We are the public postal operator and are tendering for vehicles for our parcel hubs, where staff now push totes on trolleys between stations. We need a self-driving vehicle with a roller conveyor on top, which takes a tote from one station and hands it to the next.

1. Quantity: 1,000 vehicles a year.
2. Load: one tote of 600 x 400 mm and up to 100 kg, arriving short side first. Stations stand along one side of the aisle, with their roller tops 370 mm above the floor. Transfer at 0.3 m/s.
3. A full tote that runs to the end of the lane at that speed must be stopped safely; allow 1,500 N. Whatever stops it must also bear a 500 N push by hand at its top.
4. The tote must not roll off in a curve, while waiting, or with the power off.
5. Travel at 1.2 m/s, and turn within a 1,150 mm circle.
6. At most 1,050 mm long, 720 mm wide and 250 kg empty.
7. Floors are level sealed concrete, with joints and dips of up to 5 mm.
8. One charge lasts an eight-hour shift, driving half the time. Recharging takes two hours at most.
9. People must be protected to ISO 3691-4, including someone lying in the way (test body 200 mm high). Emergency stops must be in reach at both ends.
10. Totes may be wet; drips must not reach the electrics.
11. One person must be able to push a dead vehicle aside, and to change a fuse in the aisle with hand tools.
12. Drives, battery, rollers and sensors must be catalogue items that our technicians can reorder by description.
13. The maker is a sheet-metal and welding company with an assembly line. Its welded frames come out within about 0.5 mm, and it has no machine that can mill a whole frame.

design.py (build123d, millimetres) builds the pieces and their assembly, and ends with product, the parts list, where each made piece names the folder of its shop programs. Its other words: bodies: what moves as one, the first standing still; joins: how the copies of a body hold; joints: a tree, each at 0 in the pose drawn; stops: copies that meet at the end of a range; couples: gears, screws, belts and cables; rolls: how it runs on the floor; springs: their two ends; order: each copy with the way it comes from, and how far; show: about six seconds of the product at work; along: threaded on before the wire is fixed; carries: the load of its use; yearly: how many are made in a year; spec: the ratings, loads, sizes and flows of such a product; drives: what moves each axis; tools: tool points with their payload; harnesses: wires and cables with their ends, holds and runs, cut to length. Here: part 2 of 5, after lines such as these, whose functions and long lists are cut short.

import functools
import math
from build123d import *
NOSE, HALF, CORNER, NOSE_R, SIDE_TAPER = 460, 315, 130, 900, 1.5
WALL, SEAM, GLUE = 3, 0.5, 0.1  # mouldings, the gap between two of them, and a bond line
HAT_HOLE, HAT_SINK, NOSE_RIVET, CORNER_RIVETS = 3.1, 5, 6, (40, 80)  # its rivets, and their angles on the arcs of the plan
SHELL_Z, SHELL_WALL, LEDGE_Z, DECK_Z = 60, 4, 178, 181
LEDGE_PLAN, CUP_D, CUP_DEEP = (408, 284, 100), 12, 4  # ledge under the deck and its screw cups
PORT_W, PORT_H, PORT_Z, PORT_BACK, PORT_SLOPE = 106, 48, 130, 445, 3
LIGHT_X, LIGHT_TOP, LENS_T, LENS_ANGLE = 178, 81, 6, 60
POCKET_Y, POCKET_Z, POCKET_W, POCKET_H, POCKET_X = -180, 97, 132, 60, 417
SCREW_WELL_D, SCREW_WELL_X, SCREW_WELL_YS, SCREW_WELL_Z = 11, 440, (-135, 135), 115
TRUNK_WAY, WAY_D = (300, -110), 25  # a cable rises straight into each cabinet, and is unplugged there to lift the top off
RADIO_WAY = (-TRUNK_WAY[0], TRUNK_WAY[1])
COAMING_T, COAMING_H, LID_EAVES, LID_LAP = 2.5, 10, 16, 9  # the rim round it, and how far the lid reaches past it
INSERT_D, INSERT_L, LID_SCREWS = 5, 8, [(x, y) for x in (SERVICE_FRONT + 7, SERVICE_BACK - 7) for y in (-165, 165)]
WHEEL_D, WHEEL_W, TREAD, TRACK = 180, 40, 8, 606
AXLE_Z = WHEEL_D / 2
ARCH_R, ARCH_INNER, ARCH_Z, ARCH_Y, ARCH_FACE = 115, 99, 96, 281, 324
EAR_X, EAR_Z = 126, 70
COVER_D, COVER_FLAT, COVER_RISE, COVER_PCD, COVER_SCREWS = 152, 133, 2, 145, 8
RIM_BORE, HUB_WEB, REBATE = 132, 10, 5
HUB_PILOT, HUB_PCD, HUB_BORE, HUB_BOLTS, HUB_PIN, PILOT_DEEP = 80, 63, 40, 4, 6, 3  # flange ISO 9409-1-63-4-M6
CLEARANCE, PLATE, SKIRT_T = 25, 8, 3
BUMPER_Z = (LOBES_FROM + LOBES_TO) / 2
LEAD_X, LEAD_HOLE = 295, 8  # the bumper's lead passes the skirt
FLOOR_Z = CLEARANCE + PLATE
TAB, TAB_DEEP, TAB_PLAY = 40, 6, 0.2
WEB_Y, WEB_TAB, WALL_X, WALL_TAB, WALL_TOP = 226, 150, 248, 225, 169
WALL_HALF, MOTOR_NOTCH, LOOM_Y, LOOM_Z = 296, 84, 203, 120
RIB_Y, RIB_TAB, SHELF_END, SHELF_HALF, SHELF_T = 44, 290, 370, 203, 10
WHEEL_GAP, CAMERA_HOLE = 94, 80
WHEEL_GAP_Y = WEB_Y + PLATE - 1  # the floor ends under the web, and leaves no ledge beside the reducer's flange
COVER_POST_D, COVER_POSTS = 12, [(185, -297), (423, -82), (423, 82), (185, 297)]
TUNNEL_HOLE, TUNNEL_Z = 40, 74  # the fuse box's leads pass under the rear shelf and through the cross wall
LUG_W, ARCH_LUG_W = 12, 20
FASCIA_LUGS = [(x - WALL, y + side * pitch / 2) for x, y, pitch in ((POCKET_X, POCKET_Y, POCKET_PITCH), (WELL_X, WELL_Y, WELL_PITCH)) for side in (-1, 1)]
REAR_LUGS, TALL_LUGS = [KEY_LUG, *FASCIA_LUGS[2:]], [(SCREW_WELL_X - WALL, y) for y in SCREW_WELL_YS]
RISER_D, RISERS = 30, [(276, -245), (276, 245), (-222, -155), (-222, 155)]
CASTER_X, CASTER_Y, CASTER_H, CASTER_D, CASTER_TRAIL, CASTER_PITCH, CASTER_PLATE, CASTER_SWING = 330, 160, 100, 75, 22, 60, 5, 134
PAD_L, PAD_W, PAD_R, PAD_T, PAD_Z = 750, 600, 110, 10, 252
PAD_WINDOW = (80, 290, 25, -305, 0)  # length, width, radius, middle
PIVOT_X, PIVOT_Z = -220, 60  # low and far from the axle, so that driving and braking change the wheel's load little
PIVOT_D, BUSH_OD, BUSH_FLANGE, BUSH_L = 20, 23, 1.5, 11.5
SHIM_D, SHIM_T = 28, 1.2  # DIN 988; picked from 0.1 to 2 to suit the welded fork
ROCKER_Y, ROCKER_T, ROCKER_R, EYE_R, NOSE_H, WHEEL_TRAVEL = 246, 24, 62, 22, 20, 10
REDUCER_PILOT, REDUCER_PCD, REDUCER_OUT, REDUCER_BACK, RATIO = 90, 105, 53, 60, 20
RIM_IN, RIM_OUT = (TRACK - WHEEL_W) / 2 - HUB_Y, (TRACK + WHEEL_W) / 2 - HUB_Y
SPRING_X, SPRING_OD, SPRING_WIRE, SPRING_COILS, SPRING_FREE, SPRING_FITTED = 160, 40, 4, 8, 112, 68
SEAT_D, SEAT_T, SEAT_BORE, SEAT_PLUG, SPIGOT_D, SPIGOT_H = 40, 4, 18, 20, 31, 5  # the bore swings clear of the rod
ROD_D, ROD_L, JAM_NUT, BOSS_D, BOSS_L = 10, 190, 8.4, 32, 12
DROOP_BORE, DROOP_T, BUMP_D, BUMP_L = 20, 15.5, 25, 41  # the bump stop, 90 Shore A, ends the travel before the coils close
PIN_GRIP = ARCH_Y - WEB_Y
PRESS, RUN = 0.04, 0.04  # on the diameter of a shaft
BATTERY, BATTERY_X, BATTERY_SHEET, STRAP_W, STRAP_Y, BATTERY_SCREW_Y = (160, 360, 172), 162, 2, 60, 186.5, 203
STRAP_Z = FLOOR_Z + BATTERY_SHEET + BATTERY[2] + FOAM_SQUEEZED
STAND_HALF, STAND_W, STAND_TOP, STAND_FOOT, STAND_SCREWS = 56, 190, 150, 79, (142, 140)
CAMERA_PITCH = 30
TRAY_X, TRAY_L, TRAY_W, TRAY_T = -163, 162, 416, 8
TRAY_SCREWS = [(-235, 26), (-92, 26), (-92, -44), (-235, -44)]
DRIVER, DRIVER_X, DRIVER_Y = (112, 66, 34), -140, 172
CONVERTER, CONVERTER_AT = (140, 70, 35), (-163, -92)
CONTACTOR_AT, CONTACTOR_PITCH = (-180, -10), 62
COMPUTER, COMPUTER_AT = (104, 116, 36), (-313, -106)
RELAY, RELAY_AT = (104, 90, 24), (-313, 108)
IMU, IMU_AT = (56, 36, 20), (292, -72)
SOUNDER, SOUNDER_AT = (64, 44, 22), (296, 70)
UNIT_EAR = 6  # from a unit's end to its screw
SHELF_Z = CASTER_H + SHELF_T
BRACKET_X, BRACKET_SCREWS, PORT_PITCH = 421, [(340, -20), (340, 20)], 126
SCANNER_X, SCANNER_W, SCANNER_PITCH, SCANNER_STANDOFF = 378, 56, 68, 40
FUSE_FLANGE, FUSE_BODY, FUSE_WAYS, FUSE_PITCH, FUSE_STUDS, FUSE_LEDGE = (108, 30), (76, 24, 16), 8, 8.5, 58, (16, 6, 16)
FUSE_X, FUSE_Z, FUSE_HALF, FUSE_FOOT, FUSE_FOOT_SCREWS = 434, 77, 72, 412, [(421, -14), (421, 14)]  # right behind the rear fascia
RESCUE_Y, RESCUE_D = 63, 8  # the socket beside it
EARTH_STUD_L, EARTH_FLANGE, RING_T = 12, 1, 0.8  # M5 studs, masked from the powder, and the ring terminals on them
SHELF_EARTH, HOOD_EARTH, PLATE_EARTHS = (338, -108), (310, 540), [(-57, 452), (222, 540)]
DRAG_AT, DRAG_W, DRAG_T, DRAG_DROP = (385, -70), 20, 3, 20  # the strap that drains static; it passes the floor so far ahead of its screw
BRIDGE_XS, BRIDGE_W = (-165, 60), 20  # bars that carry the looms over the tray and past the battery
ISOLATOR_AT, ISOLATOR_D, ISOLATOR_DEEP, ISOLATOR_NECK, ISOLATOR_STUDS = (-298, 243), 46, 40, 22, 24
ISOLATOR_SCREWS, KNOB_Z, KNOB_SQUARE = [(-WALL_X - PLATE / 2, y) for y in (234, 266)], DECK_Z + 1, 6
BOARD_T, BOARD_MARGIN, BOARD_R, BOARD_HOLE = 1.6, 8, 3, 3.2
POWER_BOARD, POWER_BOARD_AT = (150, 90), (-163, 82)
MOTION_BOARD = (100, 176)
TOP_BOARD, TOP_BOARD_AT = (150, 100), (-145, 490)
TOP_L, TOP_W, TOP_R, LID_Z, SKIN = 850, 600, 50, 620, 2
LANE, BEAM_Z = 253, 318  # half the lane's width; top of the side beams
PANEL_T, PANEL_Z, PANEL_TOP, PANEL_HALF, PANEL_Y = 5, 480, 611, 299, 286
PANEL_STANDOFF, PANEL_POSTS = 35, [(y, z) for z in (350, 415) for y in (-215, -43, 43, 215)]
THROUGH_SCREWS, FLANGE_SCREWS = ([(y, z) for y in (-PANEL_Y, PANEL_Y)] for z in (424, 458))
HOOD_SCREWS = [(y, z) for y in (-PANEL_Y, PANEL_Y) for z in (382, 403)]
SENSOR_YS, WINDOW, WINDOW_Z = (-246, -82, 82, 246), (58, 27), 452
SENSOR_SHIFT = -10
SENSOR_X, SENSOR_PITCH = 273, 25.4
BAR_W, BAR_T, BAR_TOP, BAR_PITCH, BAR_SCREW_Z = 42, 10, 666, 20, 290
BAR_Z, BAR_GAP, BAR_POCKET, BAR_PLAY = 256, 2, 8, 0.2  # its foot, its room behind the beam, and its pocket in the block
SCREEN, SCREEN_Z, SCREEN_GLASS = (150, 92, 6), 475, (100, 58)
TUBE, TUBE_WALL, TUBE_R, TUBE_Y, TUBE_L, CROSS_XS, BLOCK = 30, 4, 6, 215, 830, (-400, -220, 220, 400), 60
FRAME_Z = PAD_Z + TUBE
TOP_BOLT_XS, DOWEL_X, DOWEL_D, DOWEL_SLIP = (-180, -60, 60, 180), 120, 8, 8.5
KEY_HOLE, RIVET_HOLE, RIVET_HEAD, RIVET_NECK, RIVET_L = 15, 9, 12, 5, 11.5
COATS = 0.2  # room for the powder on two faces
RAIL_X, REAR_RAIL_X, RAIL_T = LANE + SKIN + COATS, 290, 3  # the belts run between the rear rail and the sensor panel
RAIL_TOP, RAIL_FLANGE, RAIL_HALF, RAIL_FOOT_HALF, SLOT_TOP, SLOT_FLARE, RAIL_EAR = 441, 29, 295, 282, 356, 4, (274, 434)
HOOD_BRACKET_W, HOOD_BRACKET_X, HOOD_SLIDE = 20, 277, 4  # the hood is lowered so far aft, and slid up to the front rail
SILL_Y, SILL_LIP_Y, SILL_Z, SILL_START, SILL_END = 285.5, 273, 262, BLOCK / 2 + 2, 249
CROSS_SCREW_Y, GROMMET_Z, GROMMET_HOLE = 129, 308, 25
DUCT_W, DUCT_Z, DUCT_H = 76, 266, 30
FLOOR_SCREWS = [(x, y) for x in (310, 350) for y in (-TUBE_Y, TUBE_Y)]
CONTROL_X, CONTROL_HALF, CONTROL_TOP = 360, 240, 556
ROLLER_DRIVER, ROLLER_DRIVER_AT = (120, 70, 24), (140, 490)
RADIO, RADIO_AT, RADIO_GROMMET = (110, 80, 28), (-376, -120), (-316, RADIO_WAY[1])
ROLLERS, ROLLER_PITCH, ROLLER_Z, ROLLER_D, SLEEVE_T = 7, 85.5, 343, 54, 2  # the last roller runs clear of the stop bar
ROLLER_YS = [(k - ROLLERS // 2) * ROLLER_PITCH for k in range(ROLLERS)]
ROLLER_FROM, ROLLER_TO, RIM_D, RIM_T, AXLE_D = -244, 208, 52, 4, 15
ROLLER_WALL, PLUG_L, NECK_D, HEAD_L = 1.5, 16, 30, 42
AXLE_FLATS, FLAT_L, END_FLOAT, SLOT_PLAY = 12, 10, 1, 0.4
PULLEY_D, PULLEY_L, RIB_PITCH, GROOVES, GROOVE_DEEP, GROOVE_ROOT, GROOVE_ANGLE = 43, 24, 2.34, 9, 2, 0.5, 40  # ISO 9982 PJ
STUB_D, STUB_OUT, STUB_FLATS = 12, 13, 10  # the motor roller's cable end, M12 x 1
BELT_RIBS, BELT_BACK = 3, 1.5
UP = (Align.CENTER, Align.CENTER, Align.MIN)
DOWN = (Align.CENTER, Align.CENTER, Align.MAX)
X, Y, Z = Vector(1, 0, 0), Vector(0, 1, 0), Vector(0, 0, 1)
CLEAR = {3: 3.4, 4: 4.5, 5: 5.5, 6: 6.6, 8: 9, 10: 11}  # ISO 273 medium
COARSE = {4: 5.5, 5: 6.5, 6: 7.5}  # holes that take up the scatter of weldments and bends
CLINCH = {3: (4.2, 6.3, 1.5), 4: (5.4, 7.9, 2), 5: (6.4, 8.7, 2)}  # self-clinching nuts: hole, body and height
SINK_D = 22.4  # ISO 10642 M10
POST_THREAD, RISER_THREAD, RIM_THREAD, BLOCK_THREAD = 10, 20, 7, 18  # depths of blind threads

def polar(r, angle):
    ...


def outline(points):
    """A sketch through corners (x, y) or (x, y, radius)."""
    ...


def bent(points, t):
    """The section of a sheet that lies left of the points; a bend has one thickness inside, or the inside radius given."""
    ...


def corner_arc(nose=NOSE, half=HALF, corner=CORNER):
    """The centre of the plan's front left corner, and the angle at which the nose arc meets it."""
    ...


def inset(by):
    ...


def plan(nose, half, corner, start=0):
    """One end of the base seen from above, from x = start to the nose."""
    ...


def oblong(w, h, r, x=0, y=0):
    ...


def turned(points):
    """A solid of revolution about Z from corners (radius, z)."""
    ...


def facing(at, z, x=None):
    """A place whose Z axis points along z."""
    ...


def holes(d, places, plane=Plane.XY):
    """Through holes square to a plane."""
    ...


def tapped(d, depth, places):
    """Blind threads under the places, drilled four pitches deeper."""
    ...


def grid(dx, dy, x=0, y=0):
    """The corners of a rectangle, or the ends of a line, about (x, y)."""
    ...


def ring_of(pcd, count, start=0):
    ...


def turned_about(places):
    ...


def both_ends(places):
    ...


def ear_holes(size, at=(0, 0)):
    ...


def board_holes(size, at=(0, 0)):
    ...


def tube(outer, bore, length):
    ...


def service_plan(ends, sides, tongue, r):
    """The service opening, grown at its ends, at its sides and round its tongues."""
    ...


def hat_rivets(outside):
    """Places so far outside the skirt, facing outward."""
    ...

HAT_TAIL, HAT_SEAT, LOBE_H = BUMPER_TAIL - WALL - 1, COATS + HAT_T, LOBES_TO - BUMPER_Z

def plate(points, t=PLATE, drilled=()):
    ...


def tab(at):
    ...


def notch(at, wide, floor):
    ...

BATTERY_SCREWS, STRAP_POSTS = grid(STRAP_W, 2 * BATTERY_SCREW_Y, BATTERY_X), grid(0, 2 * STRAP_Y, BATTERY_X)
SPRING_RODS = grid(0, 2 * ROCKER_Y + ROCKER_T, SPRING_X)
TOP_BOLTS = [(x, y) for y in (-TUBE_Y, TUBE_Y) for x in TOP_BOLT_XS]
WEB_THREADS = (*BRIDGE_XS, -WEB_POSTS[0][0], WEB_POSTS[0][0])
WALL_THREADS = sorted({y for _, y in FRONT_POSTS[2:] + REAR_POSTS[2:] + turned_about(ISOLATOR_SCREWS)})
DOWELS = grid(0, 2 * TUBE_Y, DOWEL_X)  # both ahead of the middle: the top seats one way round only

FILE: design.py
def make_floor_plate():
    slots = [(TAB, PLATE, grid(2 * WEB_TAB, 2 * WEB_Y + PLATE)), (PLATE, TAB, grid(2 * WALL_X + PLATE, 2 * WALL_TAB)),
             (TAB, PLATE, grid(2 * RIB_TAB, 2 * RIB_Y + PLATE)), (TAB, PLATE, grid(0, 2 * ARCH_Y - PLATE, PIVOT_X)),
             (ARCH_LUG_W, PLATE, grid(2 * EAR_X, 2 * ARCH_Y - PLATE)), (PLATE, LUG_W, [(x - PLATE / 2, y) for x, y in FASCIA_LUGS]),
             (PLATE, LUG_W, turned_about([(x - PLATE / 2, y) for x, y in REAR_LUGS + TALL_LUGS])),
             (PLATE, DRAG_W + 2, [(DRAG_AT[0] + DRAG_DROP + DRAG_T / 2, DRAG_AT[1])])]
    with BuildPart() as floor:
        with BuildSketch():
            add(plan(*inset(SKIRT_T)))
            mirror(about=Plane.YZ)
            with Locations(*grid(0, 2 * HALF)):
                RectangleRounded(2 * WHEEL_GAP, 2 * (HALF - WHEEL_GAP_Y), 10, mode=Mode.SUBTRACT)
            for long, wide, places in slots:
                with Locations(*places):
                    Rectangle(long + TAB_PLAY, wide + TAB_PLAY, mode=Mode.SUBTRACT)
        extrude(amount=PLATE, dir=Z)
        holes(CASTER_SWING, grid(2 * CASTER_X, 2 * CASTER_Y))
        holes(CAMERA_HOLE, [(0, 0)])
        holes(COVER_POST_D + TAB_PLAY, both_ends(COVER_POSTS) + STRAP_POSTS)
        holes(5, grid(*STAND_SCREWS) + TRAY_SCREWS + BATTERY_SCREWS + turned_about(FUSE_FOOT_SCREWS) + [DRAG_AT])
        holes(BOSS_D + TAB_PLAY, SPRING_RODS)
        with Locations(*[facing((x, y, 0), -Z) for x, y in RISERS]):
            CounterSinkHole(CLEAR[10] / 2, SINK_D / 2, counter_sink_angle=90)
    return floor.part


def make_side_web():
    with BuildPart() as web:
        add(plate([(-WALL_X, FLOOR_Z), *tab(-WEB_TAB), *tab(WEB_TAB), (WALL_X, FLOOR_Z), (WALL_X, WALL_TOP), *notch(0, MOTOR_NOTCH, FLOOR_Z + 9),
                   (-WALL_X, WALL_TOP)]))
        holes(PIVOT_D, [(PIVOT_X, PIVOT_Z)])
        tapped(4, POST_THREAD, [facing((x, WALL_TOP, PLATE / 2), Y) for x in WEB_THREADS])
    return web.part


def make_cross_wall():
    with BuildPart() as wall:
        add(plate([(-WALL_HALF, FLOOR_Z), *tab(-WALL_TAB), *tab(WALL_TAB), (WALL_HALF, FLOOR_Z), (WALL_HALF, WALL_TOP, 20),
                   *notch(LOOM_Y, 36, LOOM_Z), *notch(0, 160, LOOM_Z), *notch(-LOOM_Y, 36, LOOM_Z), (-WALL_HALF, WALL_TOP, 20)]))
        holes(TUNNEL_HOLE, [(0, TUNNEL_Z)])
        tapped(4, POST_THREAD, [facing((y, WALL_TOP, PLATE / 2), Y) for y in WALL_THREADS])
    return wall.part


def make_shelf_rib():
    return plate([(WALL_X + PLATE, FLOOR_Z), *tab(RIB_TAB), (SHELF_END + 40, FLOOR_Z), (SHELF_END + 40, FLOOR_Z + 12), (SHELF_END - PLATE, CASTER_H),
                  (WALL_X + PLATE, CASTER_H)])


def shelf(units):
    casters = [hole for y in (-CASTER_Y, CASTER_Y) for hole in grid(CASTER_PITCH, CASTER_PITCH, CASTER_X, y)]
    return plate([(WALL_X + PLATE, -SHELF_HALF), (SHELF_END, -SHELF_HALF, 6), (SHELF_END, SHELF_HALF, 6), (WALL_X + PLATE, SHELF_HALF)], SHELF_T,
                 [(8, casters), (5, BRACKET_SCREWS), (4, units)])


def make_front_shelf():
    return shelf(ear_holes(IMU, IMU_AT) + ear_holes(SOUNDER, SOUNDER_AT))


def make_rear_shelf():
    return shelf([(-x, -y) for x, y in ear_holes(COMPUTER, COMPUTER_AT) + ear_holes(RELAY, RELAY_AT)])


def make_pivot_lug():
    """Welded to the floor and to the cross wall."""
    front, top = PIVOT_X + 30, PIVOT_Z + EYE_R
    return plate([(-WALL_X, FLOOR_Z), *tab(PIVOT_X), (front, FLOOR_Z), (front, top, EYE_R), (-WALL_X, top)], drilled=[(PIVOT_D, [(PIVOT_X, PIVOT_Z)])])


def lug(wide, z):
    return plate([(-wide / 2, CLEARANCE), (wide / 2, CLEARANCE), (wide / 2, z + 8, 4), (-wide / 2, z + 8, 4)], drilled=[(4, [(0, z)])])


def make_arch_lug():
    return lug(ARCH_LUG_W, EAR_Z)


def make_fascia_lug():
    return lug(LUG_W, POCKET_Z)


def make_tall_lug():
    return lug(LUG_W, SCREW_WELL_Z)


def make_skirt():
    with BuildPart() as skirt:
        with BuildSketch(Plane.XY.offset(FLOOR_Z)):
            add(plan(*inset(SKIRT_T), WHEEL_GAP))
            add(plan(*inset(2 * SKIRT_T)), mode=Mode.SUBTRACT)
        extrude(amount=SHELL_Z - SEAM - FLOOR_Z)
        holes(LEAD_HOLE, [(LEAD_X, BUMPER_Z)], Plane.XZ)
        with Locations(*hat_rivets(0)):
            Hole(HAT_HOLE / 2, 2 * SKIRT_T)
    return skirt.part


POST_TOP = LEDGE_Z - CUP_DEEP - WALL
RISER_L = PAD_Z - PAD_T - FLOOR_Z


def welded_post(top):
    with BuildPart() as post:
        Cylinder(COVER_POST_D / 2, top - CLEARANCE, align=DOWN)
        tapped(5, POST_THREAD, [Pos()])
    return post.part


def make_cover_post():
    return welded_post(POST_TOP)


def make_strap_post():
    return welded_post(STRAP_Z)


def make_rod_boss():
    return tube(BOSS_D, ROD_D, BOSS_L)


# ---------------------------------------------------------------- riser and carriers of the base

def make_riser_post():
    with BuildPart() as post:
        Cylinder(RISER_D / 2, RISER_L, align=UP)
        chamfer(post.edges().filter_by(GeomType.CIRCLE), 1)
        tapped(10, RISER_THREAD, [facing((0, 0, 0), -Z), Pos(0, 0, RISER_L)])
    return post.part


def make_adapter_plate():
    with BuildPart() as pad:
        extrude(oblong(PAD_L, PAD_W, PAD_R), amount=PAD_T)
        extrude([oblong(*PAD_WINDOW), service_plan(LID_EAVES + 10, LID_LAP - 1, LID_LAP + 3, 10)], amount=PAD_T, mode=Mode.SUBTRACT)  # the lid passes
        holes(WAY_D, [TRUNK_WAY])
        holes(8, TOP_BOLTS)
        with Locations(*[(x, y, PAD_T) for x, y in DOWELS]):
            CounterSinkHole(DOWEL_D / 2, DOWEL_D / 2 + 0.5, counter_sink_angle=90)
        with Locations(*[(x, y, PAD_T) for x, y in RISERS]):
            CounterSinkHole(CLEAR[10] / 2, SINK_D / 2, counter_sink_angle=90)
    return pad.part


def make_camera_stand():
    x, z = STAND_HALF - WALL, STAND_TOP - WALL
    with BuildPart() as stand:
        extrude(Plane.XZ * bent([(-STAND_FOOT, FLOOR_Z), (-x, FLOOR_Z), (-x, z), (x, z), (x, FLOOR_Z), (STAND_FOOT, FLOOR_Z)], WALL), amount=STAND_W / 2,
                both=True)
        extrude(Plane.YZ * oblong(STAND_W - 28, 74, 10, 0, 96), amount=STAND_FOOT, both=True, mode=Mode.SUBTRACT)
        holes(CLEAR[5], grid(*STAND_SCREWS))
        holes(CLEAR[4], grid(0, CAMERA_PITCH))
        holes(3, board_holes(MOTION_BOARD))
    return stand.part


def make_battery_tray():
    x = BATTERY[0] / 2 + SEAM + BATTERY_SHEET
    with BuildPart() as tray:
        extrude(Plane.XZ * bent([(-x, 25), (-x, 0), (x, 0), (x, 25)], BATTERY_SHEET), amount=BATTERY_SCREW_Y + 12, both=True)
        for d, places in ((CLEAR[5], BATTERY_SCREWS), (COVER_POST_D + 8, STRAP_POSTS)):
            holes(d, [(u - BATTERY_X, v) for u, v in places])
    return tray.part


def make_battery_strap():
    """Its two screws stand under the service lid."""
    with BuildPart() as strap:
        extrude(oblong(STRAP_W, 2 * STRAP_Y + COVER_POST_D + 2, 6), amount=BATTERY_SHEET)
        holes(COARSE[5], grid(0, 2 * STRAP_Y))
    return strap.part


def make_fuse_bracket():
    face = Plane.YZ.offset(FUSE_X - SKIN)
    with BuildPart() as bracket:
        extrude(Plane.XZ * bent([(FUSE_FOOT, FLOOR_Z), (FUSE_X, FLOOR_Z), (FUSE_X, FUSE_Z + 20)], SKIN), amount=FUSE_HALF, both=True)
        extrude(face * oblong(FUSE_BODY[0] + 1, FUSE_BODY[1] + 1, 1, 0, FUSE_Z), amount=SKIN, mode=Mode.SUBTRACT)
        holes(CLEAR[5], FUSE_FOOT_SCREWS)
        holes(CLINCH[4][0], ear_holes(FUSE_FLANGE, (0, FUSE_Z)), face)
        holes(RESCUE_D + 0.2, [(RESCUE_Y, FUSE_Z)], face)
    return bracket.part


TRAY_UNITS = [*ear_holes(DRIVER, (DRIVER_X, -DRIVER_Y)), *ear_holes(DRIVER, (DRIVER_X, DRIVER_Y)), *ear_holes(CONVERTER, CONVERTER_AT),
              *grid(CONTACTOR_PITCH, 0, *CONTACTOR_AT)]


def make_electrics_tray():
    """It spreads the drivers' heat into the floor; the rear corners clear the riser posts."""
    (x, y), back, front = RISERS[-1], TRAY_X - TRAY_L / 2, TRAY_X + TRAY_L / 2
    left = [(front, TRAY_W / 2, 4), (x + 20, TRAY_W / 2, 4), (x + 20, y - 20, 8), (back + 3, y - 20, 4)]
    return plate(left + [(u, -v, r) for u, v, r in left[::-1]], TRAY_T,
                 [(CLEAR[5], TRAY_SCREWS), (4, TRAY_UNITS), (3, board_holes(POWER_BOARD, POWER_BOARD_AT))])


def make_cable_bridge():
    with BuildPart() as bar:
        extrude(oblong(BRIDGE_W, 2 * WEB_Y + 3 * PLATE, 3), amount=WALL)
        holes(CLEAR[4], grid(0, 2 * WEB_Y + PLATE))
    return bar.part


def make_isolator_plate():
    (x, y), r = ISOLATOR_AT, ISOLATOR_D / 2
    left = ISOLATOR_SCREWS[1][1] + 8
    return plate([(x - r, y - r, 6), (PLATE / 2 - WALL_X, y - r, 3), (PLATE / 2 - WALL_X, left, 3), (x - r, left, 20)], WALL,
                 [(CLEAR[4], ISOLATOR_SCREWS), (ISOLATOR_NECK + 0.3, [ISOLATOR_AT])])


def make_end_bracket():
    wide, foot, top, neck = PORT_PITCH / 2 + 9, SCANNER_PITCH / 2 + 8, PORT_Z + 28, PORT_Z - 10
    with BuildPart() as bracket:
        extrude(Plane.XZ * bent([(BRACKET_SCREWS[0][0] - 12, SHELF_Z), (BRACKET_X, SHELF_Z), (BRACKET_X, top)], WALL), amount=wide, both=True)
        left = [(foot, SHELF_Z), (foot, neck, 2), (wide, neck, 4), (wide, top, 4)]
        extrude(Plane.YZ * outline(left + [(-y, *rest) for y, *rest in left[::-1]]), amount=NOSE, mode=Mode.INTERSECT)
        holes(CLEAR[5], BRACKET_SCREWS)
        holes(CLINCH[4][0], grid(0, SCANNER_PITCH, SCANNER_X))
        holes(CLINCH[4][0], grid(PORT_PITCH, 0, 0, PORT_Z), Plane.YZ.offset(BRACKET_X))
        holes(22, [(0, PORT_Z + 5)], Plane.YZ.offset(BRACKET_X))
    return bracket.part


def bare_board(size):
    with BuildPart() as board:
        extrude(oblong(*size, BOARD_R), amount=BOARD_T)
        holes(BOARD_HOLE, board_holes(size))
    return board.part


def make_power_board():
    return bare_board(POWER_BOARD)


def make_motion_board():
    return bare_board(MOTION_BOARD)


def make_top_board():
    return bare_board(TOP_BOARD)


# ---------------------------------------------------------------- suspension and wheel hubs

ROCKER_EYE = Vector(PIVOT_X, PIVOT_Z - AXLE_Z)
WHEEL_SCREWS, WHEEL_PIN = ring_of(HUB_PCD, HUB_BOLTS, 45), ring_of(HUB_PCD, 1)


def make_rocker():
    """About the axle; one piece serves both sides. Its lower edge clears the floor plate at full droop."""
    lean = 180 + math.degrees(math.atan(ROCKER_EYE.Y / ROCKER_EYE.X) - math.acos((ROCKER_R - EYE_R) / ROCKER_EYE.length))
    hub, eye, throat, belly = polar(ROCKER_R, lean), polar(EYE_R, lean) + ROCKER_EYE, polar(ROCKER_R, 50), polar(ROCKER_R, 225)
    reach = belly - ROCKER_EYE
    heel = ROCKER_EYE + polar(EYE_R, math.degrees(math.atan(reach.Y / reach.X) - math.acos(EYE_R / reach.length)))
    end = SPRING_X + 14
    with BuildPart() as rocker:
        with BuildSketch():
            add(outline([(heel.X, heel.Y), (belly.X, belly.Y), (throat.X, -throat.Y), (80, -NOSE_H, 40), (end, -NOSE_H, 2), (end, 0, 2), (105, 0, 40),
                         (throat.X, throat.Y), (hub.X, hub.Y), (eye.X, eye.Y)]))
            Circle(ROCKER_R)
            with Locations(ROCKER_EYE):
                Circle(EYE_R)
        extrude(amount=ROCKER_T)
        holes(REDUCER_PILOT, [(0, 0)])
        holes(BUSH_OD, [(ROCKER_EYE.X, ROCKER_EYE.Y)])
        chamfer(rocker.edges().filter_by(GeomType.CIRCLE).filter_by(lambda e: round(2 * e.radius) in (REDUCER_PILOT, BUSH_OD)), 1)
        holes(CLEAR[6], ring_of(REDUCER_PCD, 6))
        holes(SEAT_PLUG, [(SPRING_X, ROCKER_T / 2)], Plane.XZ)
    return rocker.part


PIN_R, PIN_END, CIRCLIP_SLOT, CIRCLIP_GROOVE = (PIVOT_D - RUN) / 2, PIN_GRIP + 6, 1.3, 19  # DIN 471 20 x 1.2
PIN_PLAY, PIN_HEAD, PIN_HEAD_T = SHIM_T + COATS, 26, 4
PIVOT_SPACER, PIVOT_SPACER_D, PIVOT_SPACER_BORE = ROCKER_Y - BUSH_FLANGE - WEB_Y - PLATE - 0.2, 30, PIVOT_D + 0.5


def make_pivot_pin():
    groove = PIN_GRIP + PIN_PLAY
    return turned([(0, -PIN_HEAD_T), (PIN_HEAD / 2, -PIN_HEAD_T), (PIN_HEAD / 2, 0), (PIN_R, 0), (PIN_R, groove), (CIRCLIP_GROOVE / 2, groove),
                   (CIRCLIP_GROOVE / 2, groove + CIRCLIP_SLOT),
                   (PIN_R, groove + CIRCLIP_SLOT), (PIN_R, PIN_END - 1), (PIN_R - 1, PIN_END), (0, PIN_END)])


def make_pivot_spacer():
    return tube(PIVOT_SPACER_D, PIVOT_SPACER_BORE, PIVOT_SPACER)


def spigot():
    return [(SEAT_D / 2, 0), (SEAT_D / 2, SEAT_T), (SPIGOT_D / 2, SEAT_T), (SPIGOT_D / 2, SEAT_T + SPIGOT_H - 1), (SPIGOT_D / 2 - 1, SEAT_T + SPIGOT_H)]


def seat_plug():
    r = (SEAT_PLUG + PRESS) / 2
    return [(r - 0.5, -10), (r, -9), (r, 0)]


def make_spring_seat():
    return turned([(SEAT_BORE / 2, seat_plug()[0][1]), *seat_plug(), *spigot(), (SEAT_BORE / 2, SEAT_T + SPIGOT_H)])


def make_spring_cap():
    return turned([(CLEAR[ROD_D] / 2, 0), *spigot(), (CLEAR[ROD_D] / 2, SEAT_T + SPIGOT_H)])


def make_suspension_spring():
    return tube(SPRING_OD, SPRING_OD - 2 * SPRING_WIRE, SPRING_FITTED)


def make_bump_stop():
    return tube(BUMP_D, CLEAR[ROD_D], BUMP_L)


def make_droop_pad():
    return tube(BOSS_D, DROOP_BORE, DROOP_T)


def make_wheel_hub():
    """About the face that seats on the reducer's flange, whose rim centres it."""
    r, pilot, bore, rim, rebate = WHEEL_D / 2 - TREAD, HUB_PILOT / 2, HUB_BORE / 2, RIM_BORE / 2, COVER_D / 2 + SEAM
    with BuildPart() as hub:
        add(turned([(bore, 0), (pilot, 0), (pilot, 1 - PILOT_DEEP), (pilot + 1, -PILOT_DEEP), (rim, -PILOT_DEEP), (rim, RIM_IN), (r, RIM_IN), (r, RIM_OUT),
                    (rebate, RIM_OUT), (rebate, RIM_OUT - REBATE), (rim, RIM_OUT - REBATE), (rim, HUB_WEB), (bore, HUB_WEB)]))
        holes(CLEAR[6], WHEEL_SCREWS)
        holes(HUB_PIN, WHEEL_PIN)
        tapped(3, RIM_THREAD, [Pos(x, y, RIM_OUT - REBATE) for x, y in ring_of(COVER_PCD, COVER_SCREWS, 180 / COVER_SCREWS)])
    return hub.part


# ---------------------------------------------------------------- frame of the top

CROSS_L = 2 * TUBE_Y - TUBE
LONG_NUTS, CROSS_NUTS = sorted({*CROSS_XS[1:3], *(x for x, _ in both_ends(FLOOR_SCREWS))}), (-CROSS_SCREW_Y, CROSS_SCREW_Y)
BLOCK_Y = TOP_W / 2 - SKIN - BAR_GAP - BAR_T
BLOCK_L = BLOCK_Y - TUBE_Y - TUBE / 2
BLOCK_SCREWS = grid(BAR_PITCH, 0, 0, BAR_SCREW_Z - PAD_Z - BLOCK / 2)


def box_tube(length, rivet_nuts):
    with BuildPart() as part:
        with BuildSketch(Plane.YZ):
            RectangleRounded(TUBE, TUBE, TUBE_R)
            RectangleRounded(TUBE - 2 * TUBE_WALL, TUBE - 2 * TUBE_WALL, TUBE_R - TUBE_WALL, mode=Mode.SUBTRACT)
        extrude(amount=length / 2, both=True)
        with Locations(*[(x, 0, TUBE / 2) for x in rivet_nuts]):
            CounterSinkHole(RIVET_HOLE / 2, RIVET_HEAD / 2, TUBE / 2, counter_sink_angle=90)
    return part.part


def make_long_tube():
    with BuildPart() as part:
        add(box_tube(TUBE_L, LONG_NUTS))
        holes(CLEAR[8], [(x, 0) for x in TOP_BOLT_XS])
        with Locations(*[(x, 0, TUBE / 2) for x in TOP_BOLT_XS]):
            Hole(KEY_HOLE / 2, TUBE / 2)  # the bolts drop through, and clamp the lower wall alone
        with Locations(facing((DOWEL_X, 0, -TUBE / 2), -Z)):
            Hole(DOWEL_SLIP / 2, TUBE / 2)
    return part.part


def make_cross_tube():
    return box_tube(CROSS_L, CROSS_NUTS)


def make_stop_block():
    """The cheeks of its pocket take a push along the beam; the screws only keep the bar in it."""
    with BuildPart() as block:
        Box(BLOCK, BLOCK, BLOCK_L, align=DOWN)
        Box(BLOCK, BLOCK, BAR_POCKET, align=UP)
        Box(BAR_W + BAR_PLAY, BLOCK, BAR_POCKET, align=UP, mode=Mode.SUBTRACT)
        tapped(6, BLOCK_THREAD, [Pos(x, y) for x, y in BLOCK_SCREWS])
    return block.part


def make_cable_duct():
    y = DUCT_W / 2
    with BuildPart() as duct:
        extrude(Plane.YZ * bent([(-y, DUCT_H), (-y, 0), (y, 0), (y, DUCT_H)], SKIN), amount=CROSS_XS[2] - TUBE / 2, both=True)
    return duct.part


def sill(length):
    """It backs a side beam, and its lip closes the nip under the outer roller to 3."""
    with BuildPart() as sheet:
        extrude(Plane.YZ * bent([(TUBE_Y + TUBE / 2, SILL_Z), (SILL_Y, SILL_Z), (SILL_Y, BEAM_Z), (SILL_LIP_Y, BEAM_Z)], SKIN), amount=length / 2, both=True)
    return sheet.part


def make_left_sill():
    return sill(2 * SILL_END)


def make_right_sill():
    """One on each side of the stop block, clear of it."""
    return sill(SILL_END - SILL_START)


RAIL_SCREWS = [(CROSS_XS[2], y) for y in (-TUBE_Y, -CROSS_SCREW_Y, CROSS_SCREW_Y, TUBE_Y)]
SENSOR_SCREWS = [hole for y in SENSOR_YS for hole in grid(0, SENSOR_PITCH, -SENSOR_X, y + SENSOR_SHIFT)]
IDLER_YS = [y for y in ROLLER_YS if y]
RAIL_TOE = CROSS_XS[2] - 12
HOOD_BRACKETS = grid(0, 2 * PANEL_Y, -HOOD_BRACKET_X)


def rail_blank(x, flange, top):
    """A foot, a web at x and a flange; below the side beams' top it is narrow enough for the sills."""
    left = [(RAIL_FOOT_HALF, PAD_Z), (RAIL_FOOT_HALF, BEAM_Z + 4, 2), (RAIL_HALF, BEAM_Z + 4, 2), *top]
    with BuildPart() as rail:
        extrude(Plane.XZ * bent([(RAIL_TOE, FRAME_Z), (x + RAIL_T, FRAME_Z), (x + RAIL_T, RAIL_TOP), *flange], RAIL_T), amount=RAIL_HALF, both=True)
        extrude(Plane.YZ * outline(left + [(-y, *rest) for y, *rest in left[::-1]]), amount=TOP_L, mode=Mode.INTERSECT)
        holes(COARSE[6], RAIL_SCREWS, Plane.XY.offset(FRAME_Z))
        holes(GROMMET_HOLE, [(0, GROMMET_Z)], Plane.YZ.offset(x))
    return rail.part


def make_roller_rail():
    """Its slots take the flats of the axles' rear ends; its flange carries the light barriers and the hood's brackets."""
    top = Plane.XY.offset(RAIL_TOP)
    slots = [oblong(AXLE_FLATS + SLOT_PLAY, AXLE_D + SLOT_PLAY, 2, y, ROLLER_Z + SLOT_PLAY / 2) for y in ROLLER_YS]
    with BuildPart() as rail:
        add(rail_blank(REAR_RAIL_X, [(REAR_RAIL_X + RAIL_T - RAIL_FLANGE, RAIL_TOP)], [(RAIL_HALF, LID_Z)]))
        extrude([Plane.YZ.offset(REAR_RAIL_X) * slot for slot in slots], amount=RAIL_T, mode=Mode.SUBTRACT)
        holes(CLINCH[4][0], PANEL_POSTS, Plane.YZ.offset(REAR_RAIL_X))
        for d, places in ((3, SENSOR_SCREWS), (CLINCH[5][0], HOOD_BRACKETS)):
            with Locations(*[top.location * Pos(-x, -y) for x, y in places]):
                Hole(d / 2, RAIL_T)
    return rail.part


def drop_slot(y, d, flats):
    """Its flared mouth leads an axle in against the pull of its belt."""
    half = (flats + SLOT_PLAY) / 2
    left = [(half, ROLLER_Z - d / 2, 2), (half, SLOT_TOP - 2 * SLOT_FLARE), (half + SLOT_FLARE, SLOT_TOP)]
    return outline([(y + u, *rest) for u, *rest in left] + [(y - u, *rest) for u, *rest in left[::-1]])

def make_drive_rail():
    """The axles' front ends drop into its slots, which hold the motor roller's flats against its torque; its ears carry the hood."""
    web, (ear_y, ear_z) = Plane.YZ.offset(RAIL_X), RAIL_EAR
    slots = [drop_slot(0, STUB_D, STUB_FLATS), *[drop_slot(y, AXLE_D, AXLE_FLATS) for y in IDLER_YS]]
    with BuildPart() as rail:
        add(rail_blank(RAIL_X, [], [(RAIL_HALF, ear_z, 4), (ear_y, ear_z, 4), (ear_y, SLOT_TOP, 4)]))
        extrude([web * slot for slot in slots], amount=RAIL_T, mode=Mode.SUBTRACT)
        holes(CLINCH[5][0], HOOD_SCREWS, web)
        holes(CLINCH[4][0], THROUGH_SCREWS, web)
    return rail.part


def make_hood_bracket():
    """Its slot takes up the scatter in the welded hood's length."""
    face, top = Plane.YZ.offset(LANE + SKIN), RAIL_TOP + RAIL_T
    with BuildPart() as bracket:
        section = bent([(REAR_RAIL_X + RAIL_T, top), (LANE + SKIN, top), (LANE + SKIN, HOOD_SCREWS[0][1] - 10)], RAIL_T)
        extrude(Plane.XZ * section, amount=HOOD_BRACKET_W / 2, both=True)
        with BuildSketch(Plane.XY.offset(RAIL_TOP)):
            with Locations((HOOD_BRACKET_X, 0)):
                SlotCenterToCenter(2 * HOOD_SLIDE, CLEAR[5])
        extrude(amount=RAIL_T, mode=Mode.SUBTRACT)
        for d, places in ((5, HOOD_SCREWS), (4, THROUGH_SCREWS)):
            holes(CLINCH[d][0], [(0, z) for y, z in places if y > 0], face)
    return bracket.part


def cabinet_floor(rail_x, *drilled):
    less = SKIN + 1
    start, x, y = rail_x + RAIL_T + 1, TOP_L / 2 - less - HOOD_SLIDE - 1, TOP_W / 2 - less
    return plate([(start, -y), (x, -y, TOP_R - less), (x, y, TOP_R - less), (start, y)], SKIN, [(CLEAR[6], FLOOR_SCREWS), *drilled])


def make_cabinet_floor():
    return cabinet_floor(RAIL_X, (GROMMET_HOLE, [TRUNK_WAY]))


def make_radio_floor():
    radio = grid(0, RADIO[0] - 2 * UNIT_EAR, -RADIO_AT[0], -RADIO_AT[1])
    return cabinet_floor(REAR_RAIL_X, (GROMMET_HOLE, [(-RADIO_GROMMET[0], -RADIO_GROMMET[1])]), (CLINCH[4][0], radio))


def make_control_plate():
    face, z = Plane.YZ.offset(CONTROL_X), FRAME_Z + SKIN
    with BuildPart() as sheet:
        extrude(Plane.XZ * bent([(FLOOR_SCREWS[0][0] - 10, z), (CONTROL_X + SKIN, z), (CONTROL_X + SKIN, CONTROL_TOP)], SKIN), amount=CONTROL_HALF, both=True)
        extrude(face * oblong(90, 64, 10, 0, SCREEN_Z), amount=SKIN, mode=Mode.SUBTRACT)
        extrude(Plane.XY.offset(z) * oblong(44, 44, 8, *TRUNK_WAY), amount=SKIN, mode=Mode.SUBTRACT)
        holes(CLEAR[6], FLOOR_SCREWS, Plane.XY.offset(z))
        holes(CLINCH[3][0], board_holes(TOP_BOARD, TOP_BOARD_AT), face)
        holes(CLINCH[4][0], ear_holes(ROLLER_DRIVER, ROLLER_DRIVER_AT), face)
        holes(5, PLATE_EARTHS, face)
    return sheet.part


# ---------------------------------------------------------------- bought rollers; their bearings lie in head and cap

ROLLER_TUBE, ROLLER_L = ROLLER_D - 2 * SLEEVE_T, ROLLER_TO - ROLLER_FROM
PLUG_D, HEAD_BORE = ROLLER_TUBE - 2 * ROLLER_WALL, AXLE_D + RUN
AXLE_BACK, AXLE_FRONT = END_FLOAT - REAR_RAIL_X, RAIL_X - END_FLOAT  # the shoulders at which the flats begin
COLLAR_BACK, COLLAR_FRONT = ROLLER_FROM + PLUG_L + 0.2, ROLLER_TO - PLUG_L - 0.2
GROOVE_FLANK = GROOVE_DEEP * math.tan(math.radians(GROOVE_ANGLE / 2))
GROOVE_ZS = [HEAD_L - PULLEY_L / 2 + (k - GROOVES // 2) * RIB_PITCH for k in range(GROOVES)]


def make_roller_tube():
    return tube(ROLLER_TUBE, PLUG_D, ROLLER_L)


def make_roller_sleeve():
    return tube(ROLLER_D, ROLLER_TUBE, ROLLER_L)


def flats(across_flats, start, end):
    with Locations(*[(x, 0, (start + end) / 2) for x, _ in grid(across_flats + AXLE_D, 0)]):
        Box(AXLE_D, AXLE_D, abs(end - start), mode=Mode.SUBTRACT)


def axle_tail():
    """An axle's profile from its rear end to the collar behind the head."""
    r, end = AXLE_D / 2, AXLE_BACK - FLAT_L
    return [(0, end), (r - 2, end), (r, end + 2), (r, COLLAR_BACK)]


def make_roller_axle():
    """About the lane's middle."""
    r, end = AXLE_D / 2, AXLE_FRONT + FLAT_L
    with BuildPart() as shaft:
        add(turned([*axle_tail(), (r, end - 2), (r - 2, end), (0, end)]))
        with Locations((0, 0, COLLAR_BACK + 1), (0, 0, COLLAR_FRONT - 1)):
            Cylinder(r + 2, 2)
        flats(AXLE_FLATS, AXLE_BACK, AXLE_BACK - FLAT_L)
        flats(AXLE_FLATS, AXLE_FRONT, end)
    return shaft.part


def roller_plug():
    return [(HEAD_BORE / 2, -PLUG_L), (PLUG_D / 2, -PLUG_L), (PLUG_D / 2, 0), (RIM_D / 2, 0), (RIM_D / 2, RIM_T - 1), (RIM_D / 2 - 1, RIM_T)]


def vees(middles, deep):
    """PJ grooves, or the ribs that lie in them."""
    r, top = PULLEY_D / 2, GROOVE_ROOT / 2 + GROOVE_FLANK
    root = top - GROOVE_FLANK * deep / GROOVE_DEEP
    return [corner for z in middles for corner in ((r, z - top), (r - deep, z - root), (r - deep, z + root), (r, z + top))]


@functools.cache
def make_roller_head():
    start = HEAD_L - PULLEY_L
    return turned([*roller_plug(), (NECK_D / 2, RIM_T), (NECK_D / 2, start), (PULLEY_D / 2, start), *vees(GROOVE_ZS, GROOVE_DEEP), (PULLEY_D / 2, HEAD_L),
                   (HEAD_BORE / 2, HEAD_L)])


def make_roller_cap():
    return turned([*roller_plug(), (HEAD_BORE / 2, RIM_T)])


# ---------------------------------------------------------------- catalogue parts

EXTERNAL_CIRCLIP_T = 1.2  # ring thickness
EXTERNAL_CIRCLIP_LUG = 4  # height of the lugs, across the ring
EXTERNAL_CIRCLIP_B = 2.6  # ring's width opposite the gap
EXTERNAL_CIRCLIP_HOLE = 2  # plier holes
EXTERNAL_CIRCLIP_WIDE = 4  # width of a lug, along the ring
EXTERNAL_CIRCLIP_GROOVE = 19  # groove diameter
EXTERNAL_CIRCLIP_GAP = 3.6  # gap between the lugs, fitted


def make_external_circlip_ring():
    inner = EXTERNAL_CIRCLIP_GROOVE / 2  # it sits on the groove's floor
    across = EXTERNAL_CIRCLIP_GAP / 2 + EXTERNAL_CIRCLIP_WIDE / 2  # from the middle to a plier hole
    with BuildPart() as ring:
        with BuildSketch() as flat:
            with Locations((0, 0.2 * EXTERNAL_CIRCLIP_B)):
                Circle(inner + 0.8 * EXTERNAL_CIRCLIP_B)  # off centre: the ring thins towards its lugs
            with Locations((-across, -0.6 * inner), (across, -0.6 * inner)):
                Rectangle(EXTERNAL_CIRCLIP_WIDE, inner + EXTERNAL_CIRCLIP_LUG, align=(Align.CENTER, Align.MAX))
            Circle(inner + EXTERNAL_CIRCLIP_LUG, mode=Mode.INTERSECT)
            Circle(inner, mode=Mode.SUBTRACT)
            Rectangle(EXTERNAL_CIRCLIP_GAP, inner + 2 * EXTERNAL_CIRCLIP_LUG, align=(Align.CENTER, Align.MAX), mode=Mode.SUBTRACT)
            fillet(flat.vertices(), 0.15 * EXTERNAL_CIRCLIP_B)
            down = math.sqrt((inner + EXTERNAL_CIRCLIP_LUG - EXTERNAL_CIRCLIP_HOLE) ** 2 - across**2)
            with Locations((-across, -down), (across, -down)):
                Circle(EXTERNAL_CIRCLIP_HOLE / 2, mode=Mode.SUBTRACT)  # for the pliers
        extrude(amount=EXTERNAL_CIRCLIP_T)
    return ring.part


HEXAGON_STANDOFF_MALE_M = 3  # both threads, major diameter
HEXAGON_STANDOFF_MALE_PITCH = 0.5  # thread pitch
HEXAGON_STANDOFF_MALE_L = 10  # length of the hexagon, the height that it gives
HEXAGON_STANDOFF_MALE_STUD = 6  # stud length
HEXAGON_STANDOFF_MALE_AF = 5.5  # width across flats
HEXAGON_STANDOFF_MALE_DEPTH = 6  # female thread depth


def make_hexagon_standoff_male_standoff():
    up, down = (Align.CENTER, Align.CENTER, Align.MIN), (Align.CENTER, Align.CENTER, Align.MAX)
    with BuildPart() as standoff:
        Cylinder(0.59 * HEXAGON_STANDOFF_MALE_AF, HEXAGON_STANDOFF_MALE_L, align=up)
        chamfer(standoff.edges().filter_by(GeomType.CIRCLE), 0.08 * HEXAGON_STANDOFF_MALE_AF)  # turned ends, which cut the hexagon's corners
        with BuildSketch():
            RegularPolygon(HEXAGON_STANDOFF_MALE_AF / 2, 6, major_radius=False, rotation=30)
        extrude(amount=HEXAGON_STANDOFF_MALE_L, mode=Mode.INTERSECT)
        with Locations((0, 0, HEXAGON_STANDOFF_MALE_L)):
            Cylinder(HEXAGON_STANDOFF_MALE_M / 2, HEXAGON_STANDOFF_MALE_DEPTH, align=down, mode=Mode.SUBTRACT)  # female thread, at its major diameter
        Cylinder(HEXAGON_STANDOFF_MALE_M / 2 - 0.65 * HEXAGON_STANDOFF_MALE_PITCH, 1.5 * HEXAGON_STANDOFF_MALE_PITCH, align=down)  # undercut
        with Locations((0, 0, -1.5 * HEXAGON_STANDOFF_MALE_PITCH)):
            Cylinder(HEXAGON_STANDOFF_MALE_M / 2, HEXAGON_STANDOFF_MALE_STUD - 1.5 * HEXAGON_STANDOFF_MALE_PITCH, align=down)  # stud
        chamfer(standoff.edges().group_by(Axis.Z)[0], 0.6 * HEXAGON_STANDOFF_MALE_PITCH)
    return standoff.part


RUBBER_GROMMET_HOLE = 25  # hole in the panel
RUBBER_GROMMET_T = 2  # panel thickness
RUBBER_GROMMET_BORE = 19  # bore, for the cable
RUBBER_GROMMET_OD = 31  # flange diameter
RUBBER_GROMMET_F = 2  # flange thickness, each side
RUBBER_GROMMET_H = 6  # height over all
RUBBER_GROMMET_SKIN = 0  # skin that closes the bore at the outer face, 0 if open


def make_rubber_grommet_grommet():
    with BuildPart() as grommet:
        with Locations((0, 0, RUBBER_GROMMET_F / 2), (0, 0, -RUBBER_GROMMET_T - RUBBER_GROMMET_F / 2)):
            Cylinder(RUBBER_GROMMET_OD / 2, RUBBER_GROMMET_F)
        fillet(grommet.edges(), 0.4 * RUBBER_GROMMET_F)
        with Locations((0, 0, -RUBBER_GROMMET_T / 2)):
            Cylinder(RUBBER_GROMMET_HOLE / 2, RUBBER_GROMMET_T)  # the groove that the panel sits in
        with Locations((0, 0, RUBBER_GROMMET_F - RUBBER_GROMMET_SKIN)):
            Cylinder(RUBBER_GROMMET_BORE / 2, RUBBER_GROMMET_H - RUBBER_GROMMET_SKIN, align=(Align.CENTER, Align.CENTER, Align.MAX), mode=Mode.SUBTRACT)
        rims = grommet.edges().filter_by(GeomType.CIRCLE).filter_by(lambda e: abs(e.radius - RUBBER_GROMMET_BORE / 2) < 0.01).sort_by(Axis.Z)
        fillet(rims[:1] if RUBBER_GROMMET_SKIN else rims, 0.2 * RUBBER_GROMMET_F)
    return grommet.part


PANEL_PUSH_BUTTON_BARREL = 16  # barrel thread, major diameter
PANEL_PUSH_BUTTON_HEAD = 18  # head diameter
PANEL_PUSH_BUTTON_HEAD_H = 2  # head height
PANEL_PUSH_BUTTON_BUTTON = 12  # button diameter
PANEL_PUSH_BUTTON_RAISE = 0.3  # how far the button stands above the head
PANEL_PUSH_BUTTON_TRAVEL = 2.5  # button travel
PANEL_PUSH_BUTTON_THREAD_L = 15  # threaded length behind the panel's front
PANEL_PUSH_BUTTON_DEPTH = 26  # depth behind the panel's front, without the tabs
PANEL_PUSH_BUTTON_TABS = [[-4.0, 0], [0, 0], [4.0, 0]]  # tabs' places, x and y
PANEL_PUSH_BUTTON_TAB_L = 7  # tab length
PANEL_PUSH_BUTTON_NUT = 18  # nut across flats
PANEL_PUSH_BUTTON_PANEL = 2  # panel thickness for which the nut is drawn
PANEL_PUSH_BUTTON_RING = []  # diameter of the light ring, on lit sizes


def make_panel_push_button_body():
    with BuildPart() as body:
        with Locations((0, 0, PANEL_PUSH_BUTTON_HEAD_H / 2)):
            Cylinder(PANEL_PUSH_BUTTON_HEAD / 2, PANEL_PUSH_BUTTON_HEAD_H)
        chamfer(body.edges().sort_by(Axis.Z)[-1], 0.8)
        with Locations((0, 0, -PANEL_PUSH_BUTTON_THREAD_L / 2)):
            Cylinder(PANEL_PUSH_BUTTON_BARREL / 2, PANEL_PUSH_BUTTON_THREAD_L)
        with Locations((0, 0, -PANEL_PUSH_BUTTON_DEPTH / 2)):
            Cylinder(PANEL_PUSH_BUTTON_BARREL / 2 - 1, PANEL_PUSH_BUTTON_DEPTH)  # plastic switch block
        with Locations(*[(x, y, -PANEL_PUSH_BUTTON_DEPTH - PANEL_PUSH_BUTTON_TAB_L / 2) for x, y in PANEL_PUSH_BUTTON_TABS]):
            Box(0.5, 2.2 if PANEL_PUSH_BUTTON_BARREL < 14 else 2.8, PANEL_PUSH_BUTTON_TAB_L)
        with Locations(*[Location((x, y, -PANEL_PUSH_BUTTON_DEPTH - PANEL_PUSH_BUTTON_TAB_L + 2), (0, 90, 0)) for x, y in PANEL_PUSH_BUTTON_TABS]):
            Cylinder(0.6, 1, mode=Mode.SUBTRACT)
        for ring in PANEL_PUSH_BUTTON_RING:  # light ring round the button
            with Locations((0, 0, PANEL_PUSH_BUTTON_HEAD_H)):
                Cylinder(ring / 2, 0.5, mode=Mode.SUBTRACT)
        with Locations((0, 0, PANEL_PUSH_BUTTON_HEAD_H - 2.6 - PANEL_PUSH_BUTTON_TRAVEL)):
            Cylinder(PANEL_PUSH_BUTTON_BUTTON / 2 + 0.1, 9, align=(Align.CENTER, Align.CENTER, Align.MIN), mode=Mode.SUBTRACT)
    return body.part


def make_panel_push_button_button():
    with BuildPart() as button:
        with Locations((0, 0, PANEL_PUSH_BUTTON_HEAD_H - 2.5)):
            Cylinder(PANEL_PUSH_BUTTON_BUTTON / 2, 2.5 + PANEL_PUSH_BUTTON_RAISE, align=(Align.CENTER, Align.CENTER, Align.MIN))
        fillet(button.edges().sort_by(Axis.Z)[-1], 0.25)
    return button.part


def make_panel_push_button_nut():
    with BuildPart() as nut:
        with BuildSketch(Plane.XY.offset(-PANEL_PUSH_BUTTON_PANEL)):
            RegularPolygon(PANEL_PUSH_BUTTON_NUT / 2, 6, major_radius=False)
            Circle(PANEL_PUSH_BUTTON_BARREL / 2 + 0.04, mode=Mode.SUBTRACT)
        extrude(amount=-3)
    return nut.part


# ---------------------------------------------------------------- standard parts

KEYS = {3: 2.5, 4: 3, 5: 4, 6: 5, 8: 6, 10: 8}


def screw(d, length, head, key):
    """A shank under a head given as corners (radius, z), with its hexagon socket."""
    top = head[-1][1]
    with BuildPart() as part:
        add(turned([(0, -length), (d / 2 - 0.1 * d, -length), (d / 2, 0.1 * d - length), *head, (0, top)]))
        with BuildSketch(Plane.XY.offset(top)):
            RegularPolygon(key / 2, 6, major_radius=False)
        extrude(amount=-0.45 * d, mode=Mode.SUBTRACT)
    return part.part


@functools.cache
def make_cap_screw(d, length):
    r = {3: 5.5, 4: 7, 5: 8.5, 6: 10, 8: 13}[d] / 2  # ISO 4762
    return screw(d, length, [(d / 2, 0), (r, 0), (r, 0.9 * d), (r - 0.1 * d, d)], KEYS[d])


@functools.cache
def make_button_screw(d, length):
    r, key = {3: (2.85, 2), 4: (3.8, 2.5), 5: (4.75, 3)}[d]  # ISO 7380
    return screw(d, length, [(d / 2, 0), (r, 0), (r, 0.1 * d), (0.8 * r, 0.38 * d, 0.5 * d), (0.48 * r, 0.55 * d)], key)


def make_flange_screw(length):
    """M6; the teeth under its flange cut through the powder and bond what it clamps"""
    return screw(6, length, [(3, 0), (6.8, 0), (6.8, 1.1), (5, 1.6), (5, 5.4), (4.4, 6)], KEYS[6])


def make_tapping_screw():
    return screw(2.9, 9.5, [(1.45, 0), (2.75, 0), (2.75, 1.4), (1.8, 2.4)], 2)


def make_earth_stud(flange=0):
    foot = [(3.25, 0), (3.25, flange)] if flange else []
    return turned([(0, 0), *foot, (2.5, flange), (2.5, EARTH_STUD_L - 0.6), (1.9, EARTH_STUD_L), (0, EARTH_STUD_L)])


def make_flange_nut():
    with BuildPart() as nut:  # DIN 6923 M5
        add(make_nut(5, 8, 5))
        add(tube(11.8, 5, 1))
    return nut.part


def make_countersunk_screw(d, length):
    return screw(d, length, [(d / 2, -0.62 * d), (1.12 * d, 0)], 0.6 * d)  # ISO 10642


def make_nut(d, flats, high, collar=0):
    with BuildPart() as nut:
        with BuildSketch():
            RegularPolygon(flats / 2, 6, major_radius=False)
        extrude(amount=high)
        Cylinder(flats / 2 - 1, high + collar, align=UP)
        Hole(d / 2)
    return nut.part


def make_clinch_nut(d):
    hole, body, high = CLINCH[d]
    return turned([(d / 2, -0.9), (hole / 2, -0.9), (hole / 2, 0), (body / 2, 0), (body / 2, high), (d / 2, high)])


def make_insert():
    return turned([(2, -INSERT_L), (INSERT_D / 2, -INSERT_L), (INSERT_D / 2, 0), (2, 0)])


def make_rivet_nut():
    """M6, as set: its neck is folded behind the tube's wall."""
    r, head, fold = RIVET_HOLE / 2, RIVET_HEAD / 2, -TUBE_WALL - 1.6
    return turned([(3.6, 0), (head, 0), (r, r - head), (r, -TUBE_WALL), (head, -TUBE_WALL, 0.7), (head, fold, 0.7), (r - 0.05, fold), (r - 0.05, -RIVET_L),
                   (3, -RIVET_L), (3, -RIVET_NECK), (3.6, -RIVET_NECK)])


def make_blind_rivet():
    """Countersunk, as set: its tail is swollen behind the skirt."""
    r, head, grip = HAT_HOLE / 2, HAT_SINK / 2, HAT_SEAT + SKIRT_T + COATS / 2
    return turned([(0.8, 0), (head, 0), (r, r - head), (r, -grip), (2.2, -grip), (2.2, -grip - 1.5, 0.7), (0.8, -grip - 2.5)])


def make_standoff(d, length):
    with BuildPart() as post:
        with BuildSketch():
            RegularPolygon((1.5 * d + 1) / 2, 6, major_radius=False)
        extrude(amount=length)
        Cylinder(d / 2, 2 * d, align=DOWN)
        with Locations((0, 0, length)):
            Hole(d / 2, 2 * d + 1)
    return post.part


def make_pin(d, low, high):
    edge = d / 10
    return turned([(0, low), (d / 2 - edge, low), (d / 2, low + edge), (d / 2, high - edge), (d / 2 - edge, high), (0, high)])


def make_bush():
    return turned([(PIVOT_D / 2, BUSH_FLANGE - BUSH_L), (BUSH_OD / 2 - 0.2, BUSH_FLANGE - BUSH_L), (BUSH_OD / 2, BUSH_FLANGE - BUSH_L + 0.6), (BUSH_OD / 2, 0),
                   (15, 0), (15, BUSH_FLANGE), (PIVOT_D / 2, BUSH_FLANGE)])


def make_grommet(panel, hole=GROMMET_HOLE):
    r = hole / 2
    return turned([(r - 3, -2, 1), (r, -2), (r + 1.2, 0), (r, 0), (r, panel), (r + 2.5, panel), (r + 2.5, panel + 2, 1), (r - 3, panel + 2, 1)])


def make_drag_strap():
    """About its screw; it hangs through the floor plate and trails on the ground."""
    with BuildPart() as strap:
        extrude(Plane.XZ * bent([(-10, 0), (DRAG_DROP, 0), (DRAG_DROP, -FLOOR_Z, 18), (DRAG_DROP + 30, -FLOOR_Z)], DRAG_T), amount=DRAG_W / 2, both=True)
        Hole(CLEAR[5] / 2)
    return strap.part


def make_tie_mount():
    with BuildPart() as mount:
        Box(19, 19, 1.5, align=UP)
        Box(8, 8, 5, align=UP)
        with Locations((0, 0, 1.5)):
            Box(4.2, 8, 2, align=UP, mode=Mode.SUBTRACT)
    return mount.part


def make_belt():
    """Round two heads on the X axis."""
    half, r = BELT_RIBS * RIB_PITCH / 2, PULLEY_D / 2
    ribs = vees([(k - BELT_RIBS // 2) * RIB_PITCH for k in range(BELT_RIBS)], GROOVE_DEEP - 0.5)
    section = Plane.YZ.offset(ROLLER_PITCH / 2) * outline([(r + BELT_BACK, -half), (r, -half), *ribs, (r, half), (r + BELT_BACK, half)])
    with BuildPart() as belt:
        bend = revolve(section, Axis((ROLLER_PITCH / 2, 0, 0), -Z), 180)
        extrude(section, amount=ROLLER_PITCH, dir=-X)
        extrude(Rot(0, 0, 180) * section, amount=ROLLER_PITCH, dir=X)
        add(Rot(0, 0, 180) * bend)
    return belt.part


# ---------------------------------------------------------------- sockets of bought units: plug, mouth, way out, row of pins

def side_y(x, outside):
    """Where a face that stands so far outside the plan of the base passes x."""
    tangent = corner_arc()[0] + polar(CORNER + outside, 90 - SIDE_TAPER)
    return round(tangent.Y + (tangent.X - abs(x)) * math.tan(math.radians(SIDE_TAPER)), 2)


SHROUD, LED_T = 5, 3
SOCKETS = {
    "Battery": {"out": ("SB50", (-BATTERY[0] / 2 - SHROUD, 122, 150), -X, Y), "charge": ("SB50", (BATTERY[0] / 2 + SHROUD, 0, 100), X, Y),
                "bus": ("JST XH 4", (-BATTERY[0] / 2 - SHROUD, -122, 160), -X, Y)},
    "Servo driver": {name: (plug, (x, 0, DRIVER[2] + SHROUD), Z, Y)
                     for name, plug, x in (("supply", "XT60", -33), ("control", "JST XH 8", -14), ("motor", "Mega-Fit 2x3", 9),
                                           ("encoder", "Micro-Fit 2x3", 35))},
    "Converter": {"in": ("XT30", (20, 20, CONVERTER[2] + SHROUD), Z, X), "out": ("Mini-Fit 2x1", (45, 20, CONVERTER[2] + SHROUD), Z, X)},
    "Fuse box": {"48 V": ("Mini-Fit 2x1", (-10, 0, -FUSE_BODY[2] - SHROUD), -Z, X), "24 V": ("Mini-Fit 2x3", (8, 0, -FUSE_BODY[2] - SHROUD), -Z, X)},
    "Computer": {"camera": ("RJ45", (COMPUTER[0] / 2 - 2 * UNIT_EAR + SHROUD, 46, 24), X, Y), "supply": ("Micro-Fit 2x2", (0, 30, COMPUTER[2] + SHROUD), Z, Y),
                 "radio": ("RJ45", (RADIO_WAY[0] - COMPUTER_AT[0], RADIO_WAY[1] - COMPUTER_AT[1], COMPUTER[2] + SHROUD), Z, Y),
                 "scanner": ("RJ45", (8, COMPUTER[1] / 2 + SHROUD, 24), Y, X)},
    "Safety relay": {"io": ("Micro-Fit 2x11", (0, -12, RELAY[2] + SHROUD), Z, Y),
                     "scanner": ("Micro-Fit 2x3", (2 * UNIT_EAR - RELAY[0] / 2 - SHROUD, -28, 14), -X, Y),
                     "precharge": ("JST XH 2", (24, -RELAY[1] / 2 - SHROUD, 14), -Y, X)},
    "Inertial unit": {"bus": ("JST XH 4", (0, -IMU[1] / 2 - SHROUD, 12), -Y, X)},
    "Sounder": {"in": ("JST XH 2", (0, SOUNDER[1] / 2 + SHROUD, 12), Y, X)},
    "Floor camera": {"net": ("RJ45", (-22 - SHROUD, 0, -28), -X, Y)},
    "Obstacle sensor": {"bus": ("JST XH 4", (0, 5, -SHROUD), -Z, X)},
    "LED strip": {"in": ("JST PH 4", (275, side_y(275, -LENS_T - LED_T - SHROUD), 0), -Y, X)},
    "Status display": {"io": ("JST PH 4", (-25, 10, -14 - SHROUD), -Z, X)},
    "Touchscreen": {"io": ("Micro-Fit 2x2", (0, 0, -32 - SHROUD), -Z, X)},
    "Roller driver": {"io": ("Micro-Fit 2x3", (30, -20, ROLLER_DRIVER[2] + SHROUD), Z, X),
                      "motor": ("Micro-Fit 2x5", (10, -ROLLER_DRIVER[1] / 2 - SHROUD, 14), -Y, X)},
    "Radio": {"net": ("RJ45", (10, 10, RADIO[2] + SHROUD), Z, X), "main": ("SMA", (-32, 20, RADIO[2] + SHROUD), Z, X),
              "second": ("SMA", (-32, -20, RADIO[2] + SHROUD), Z, X)},
}
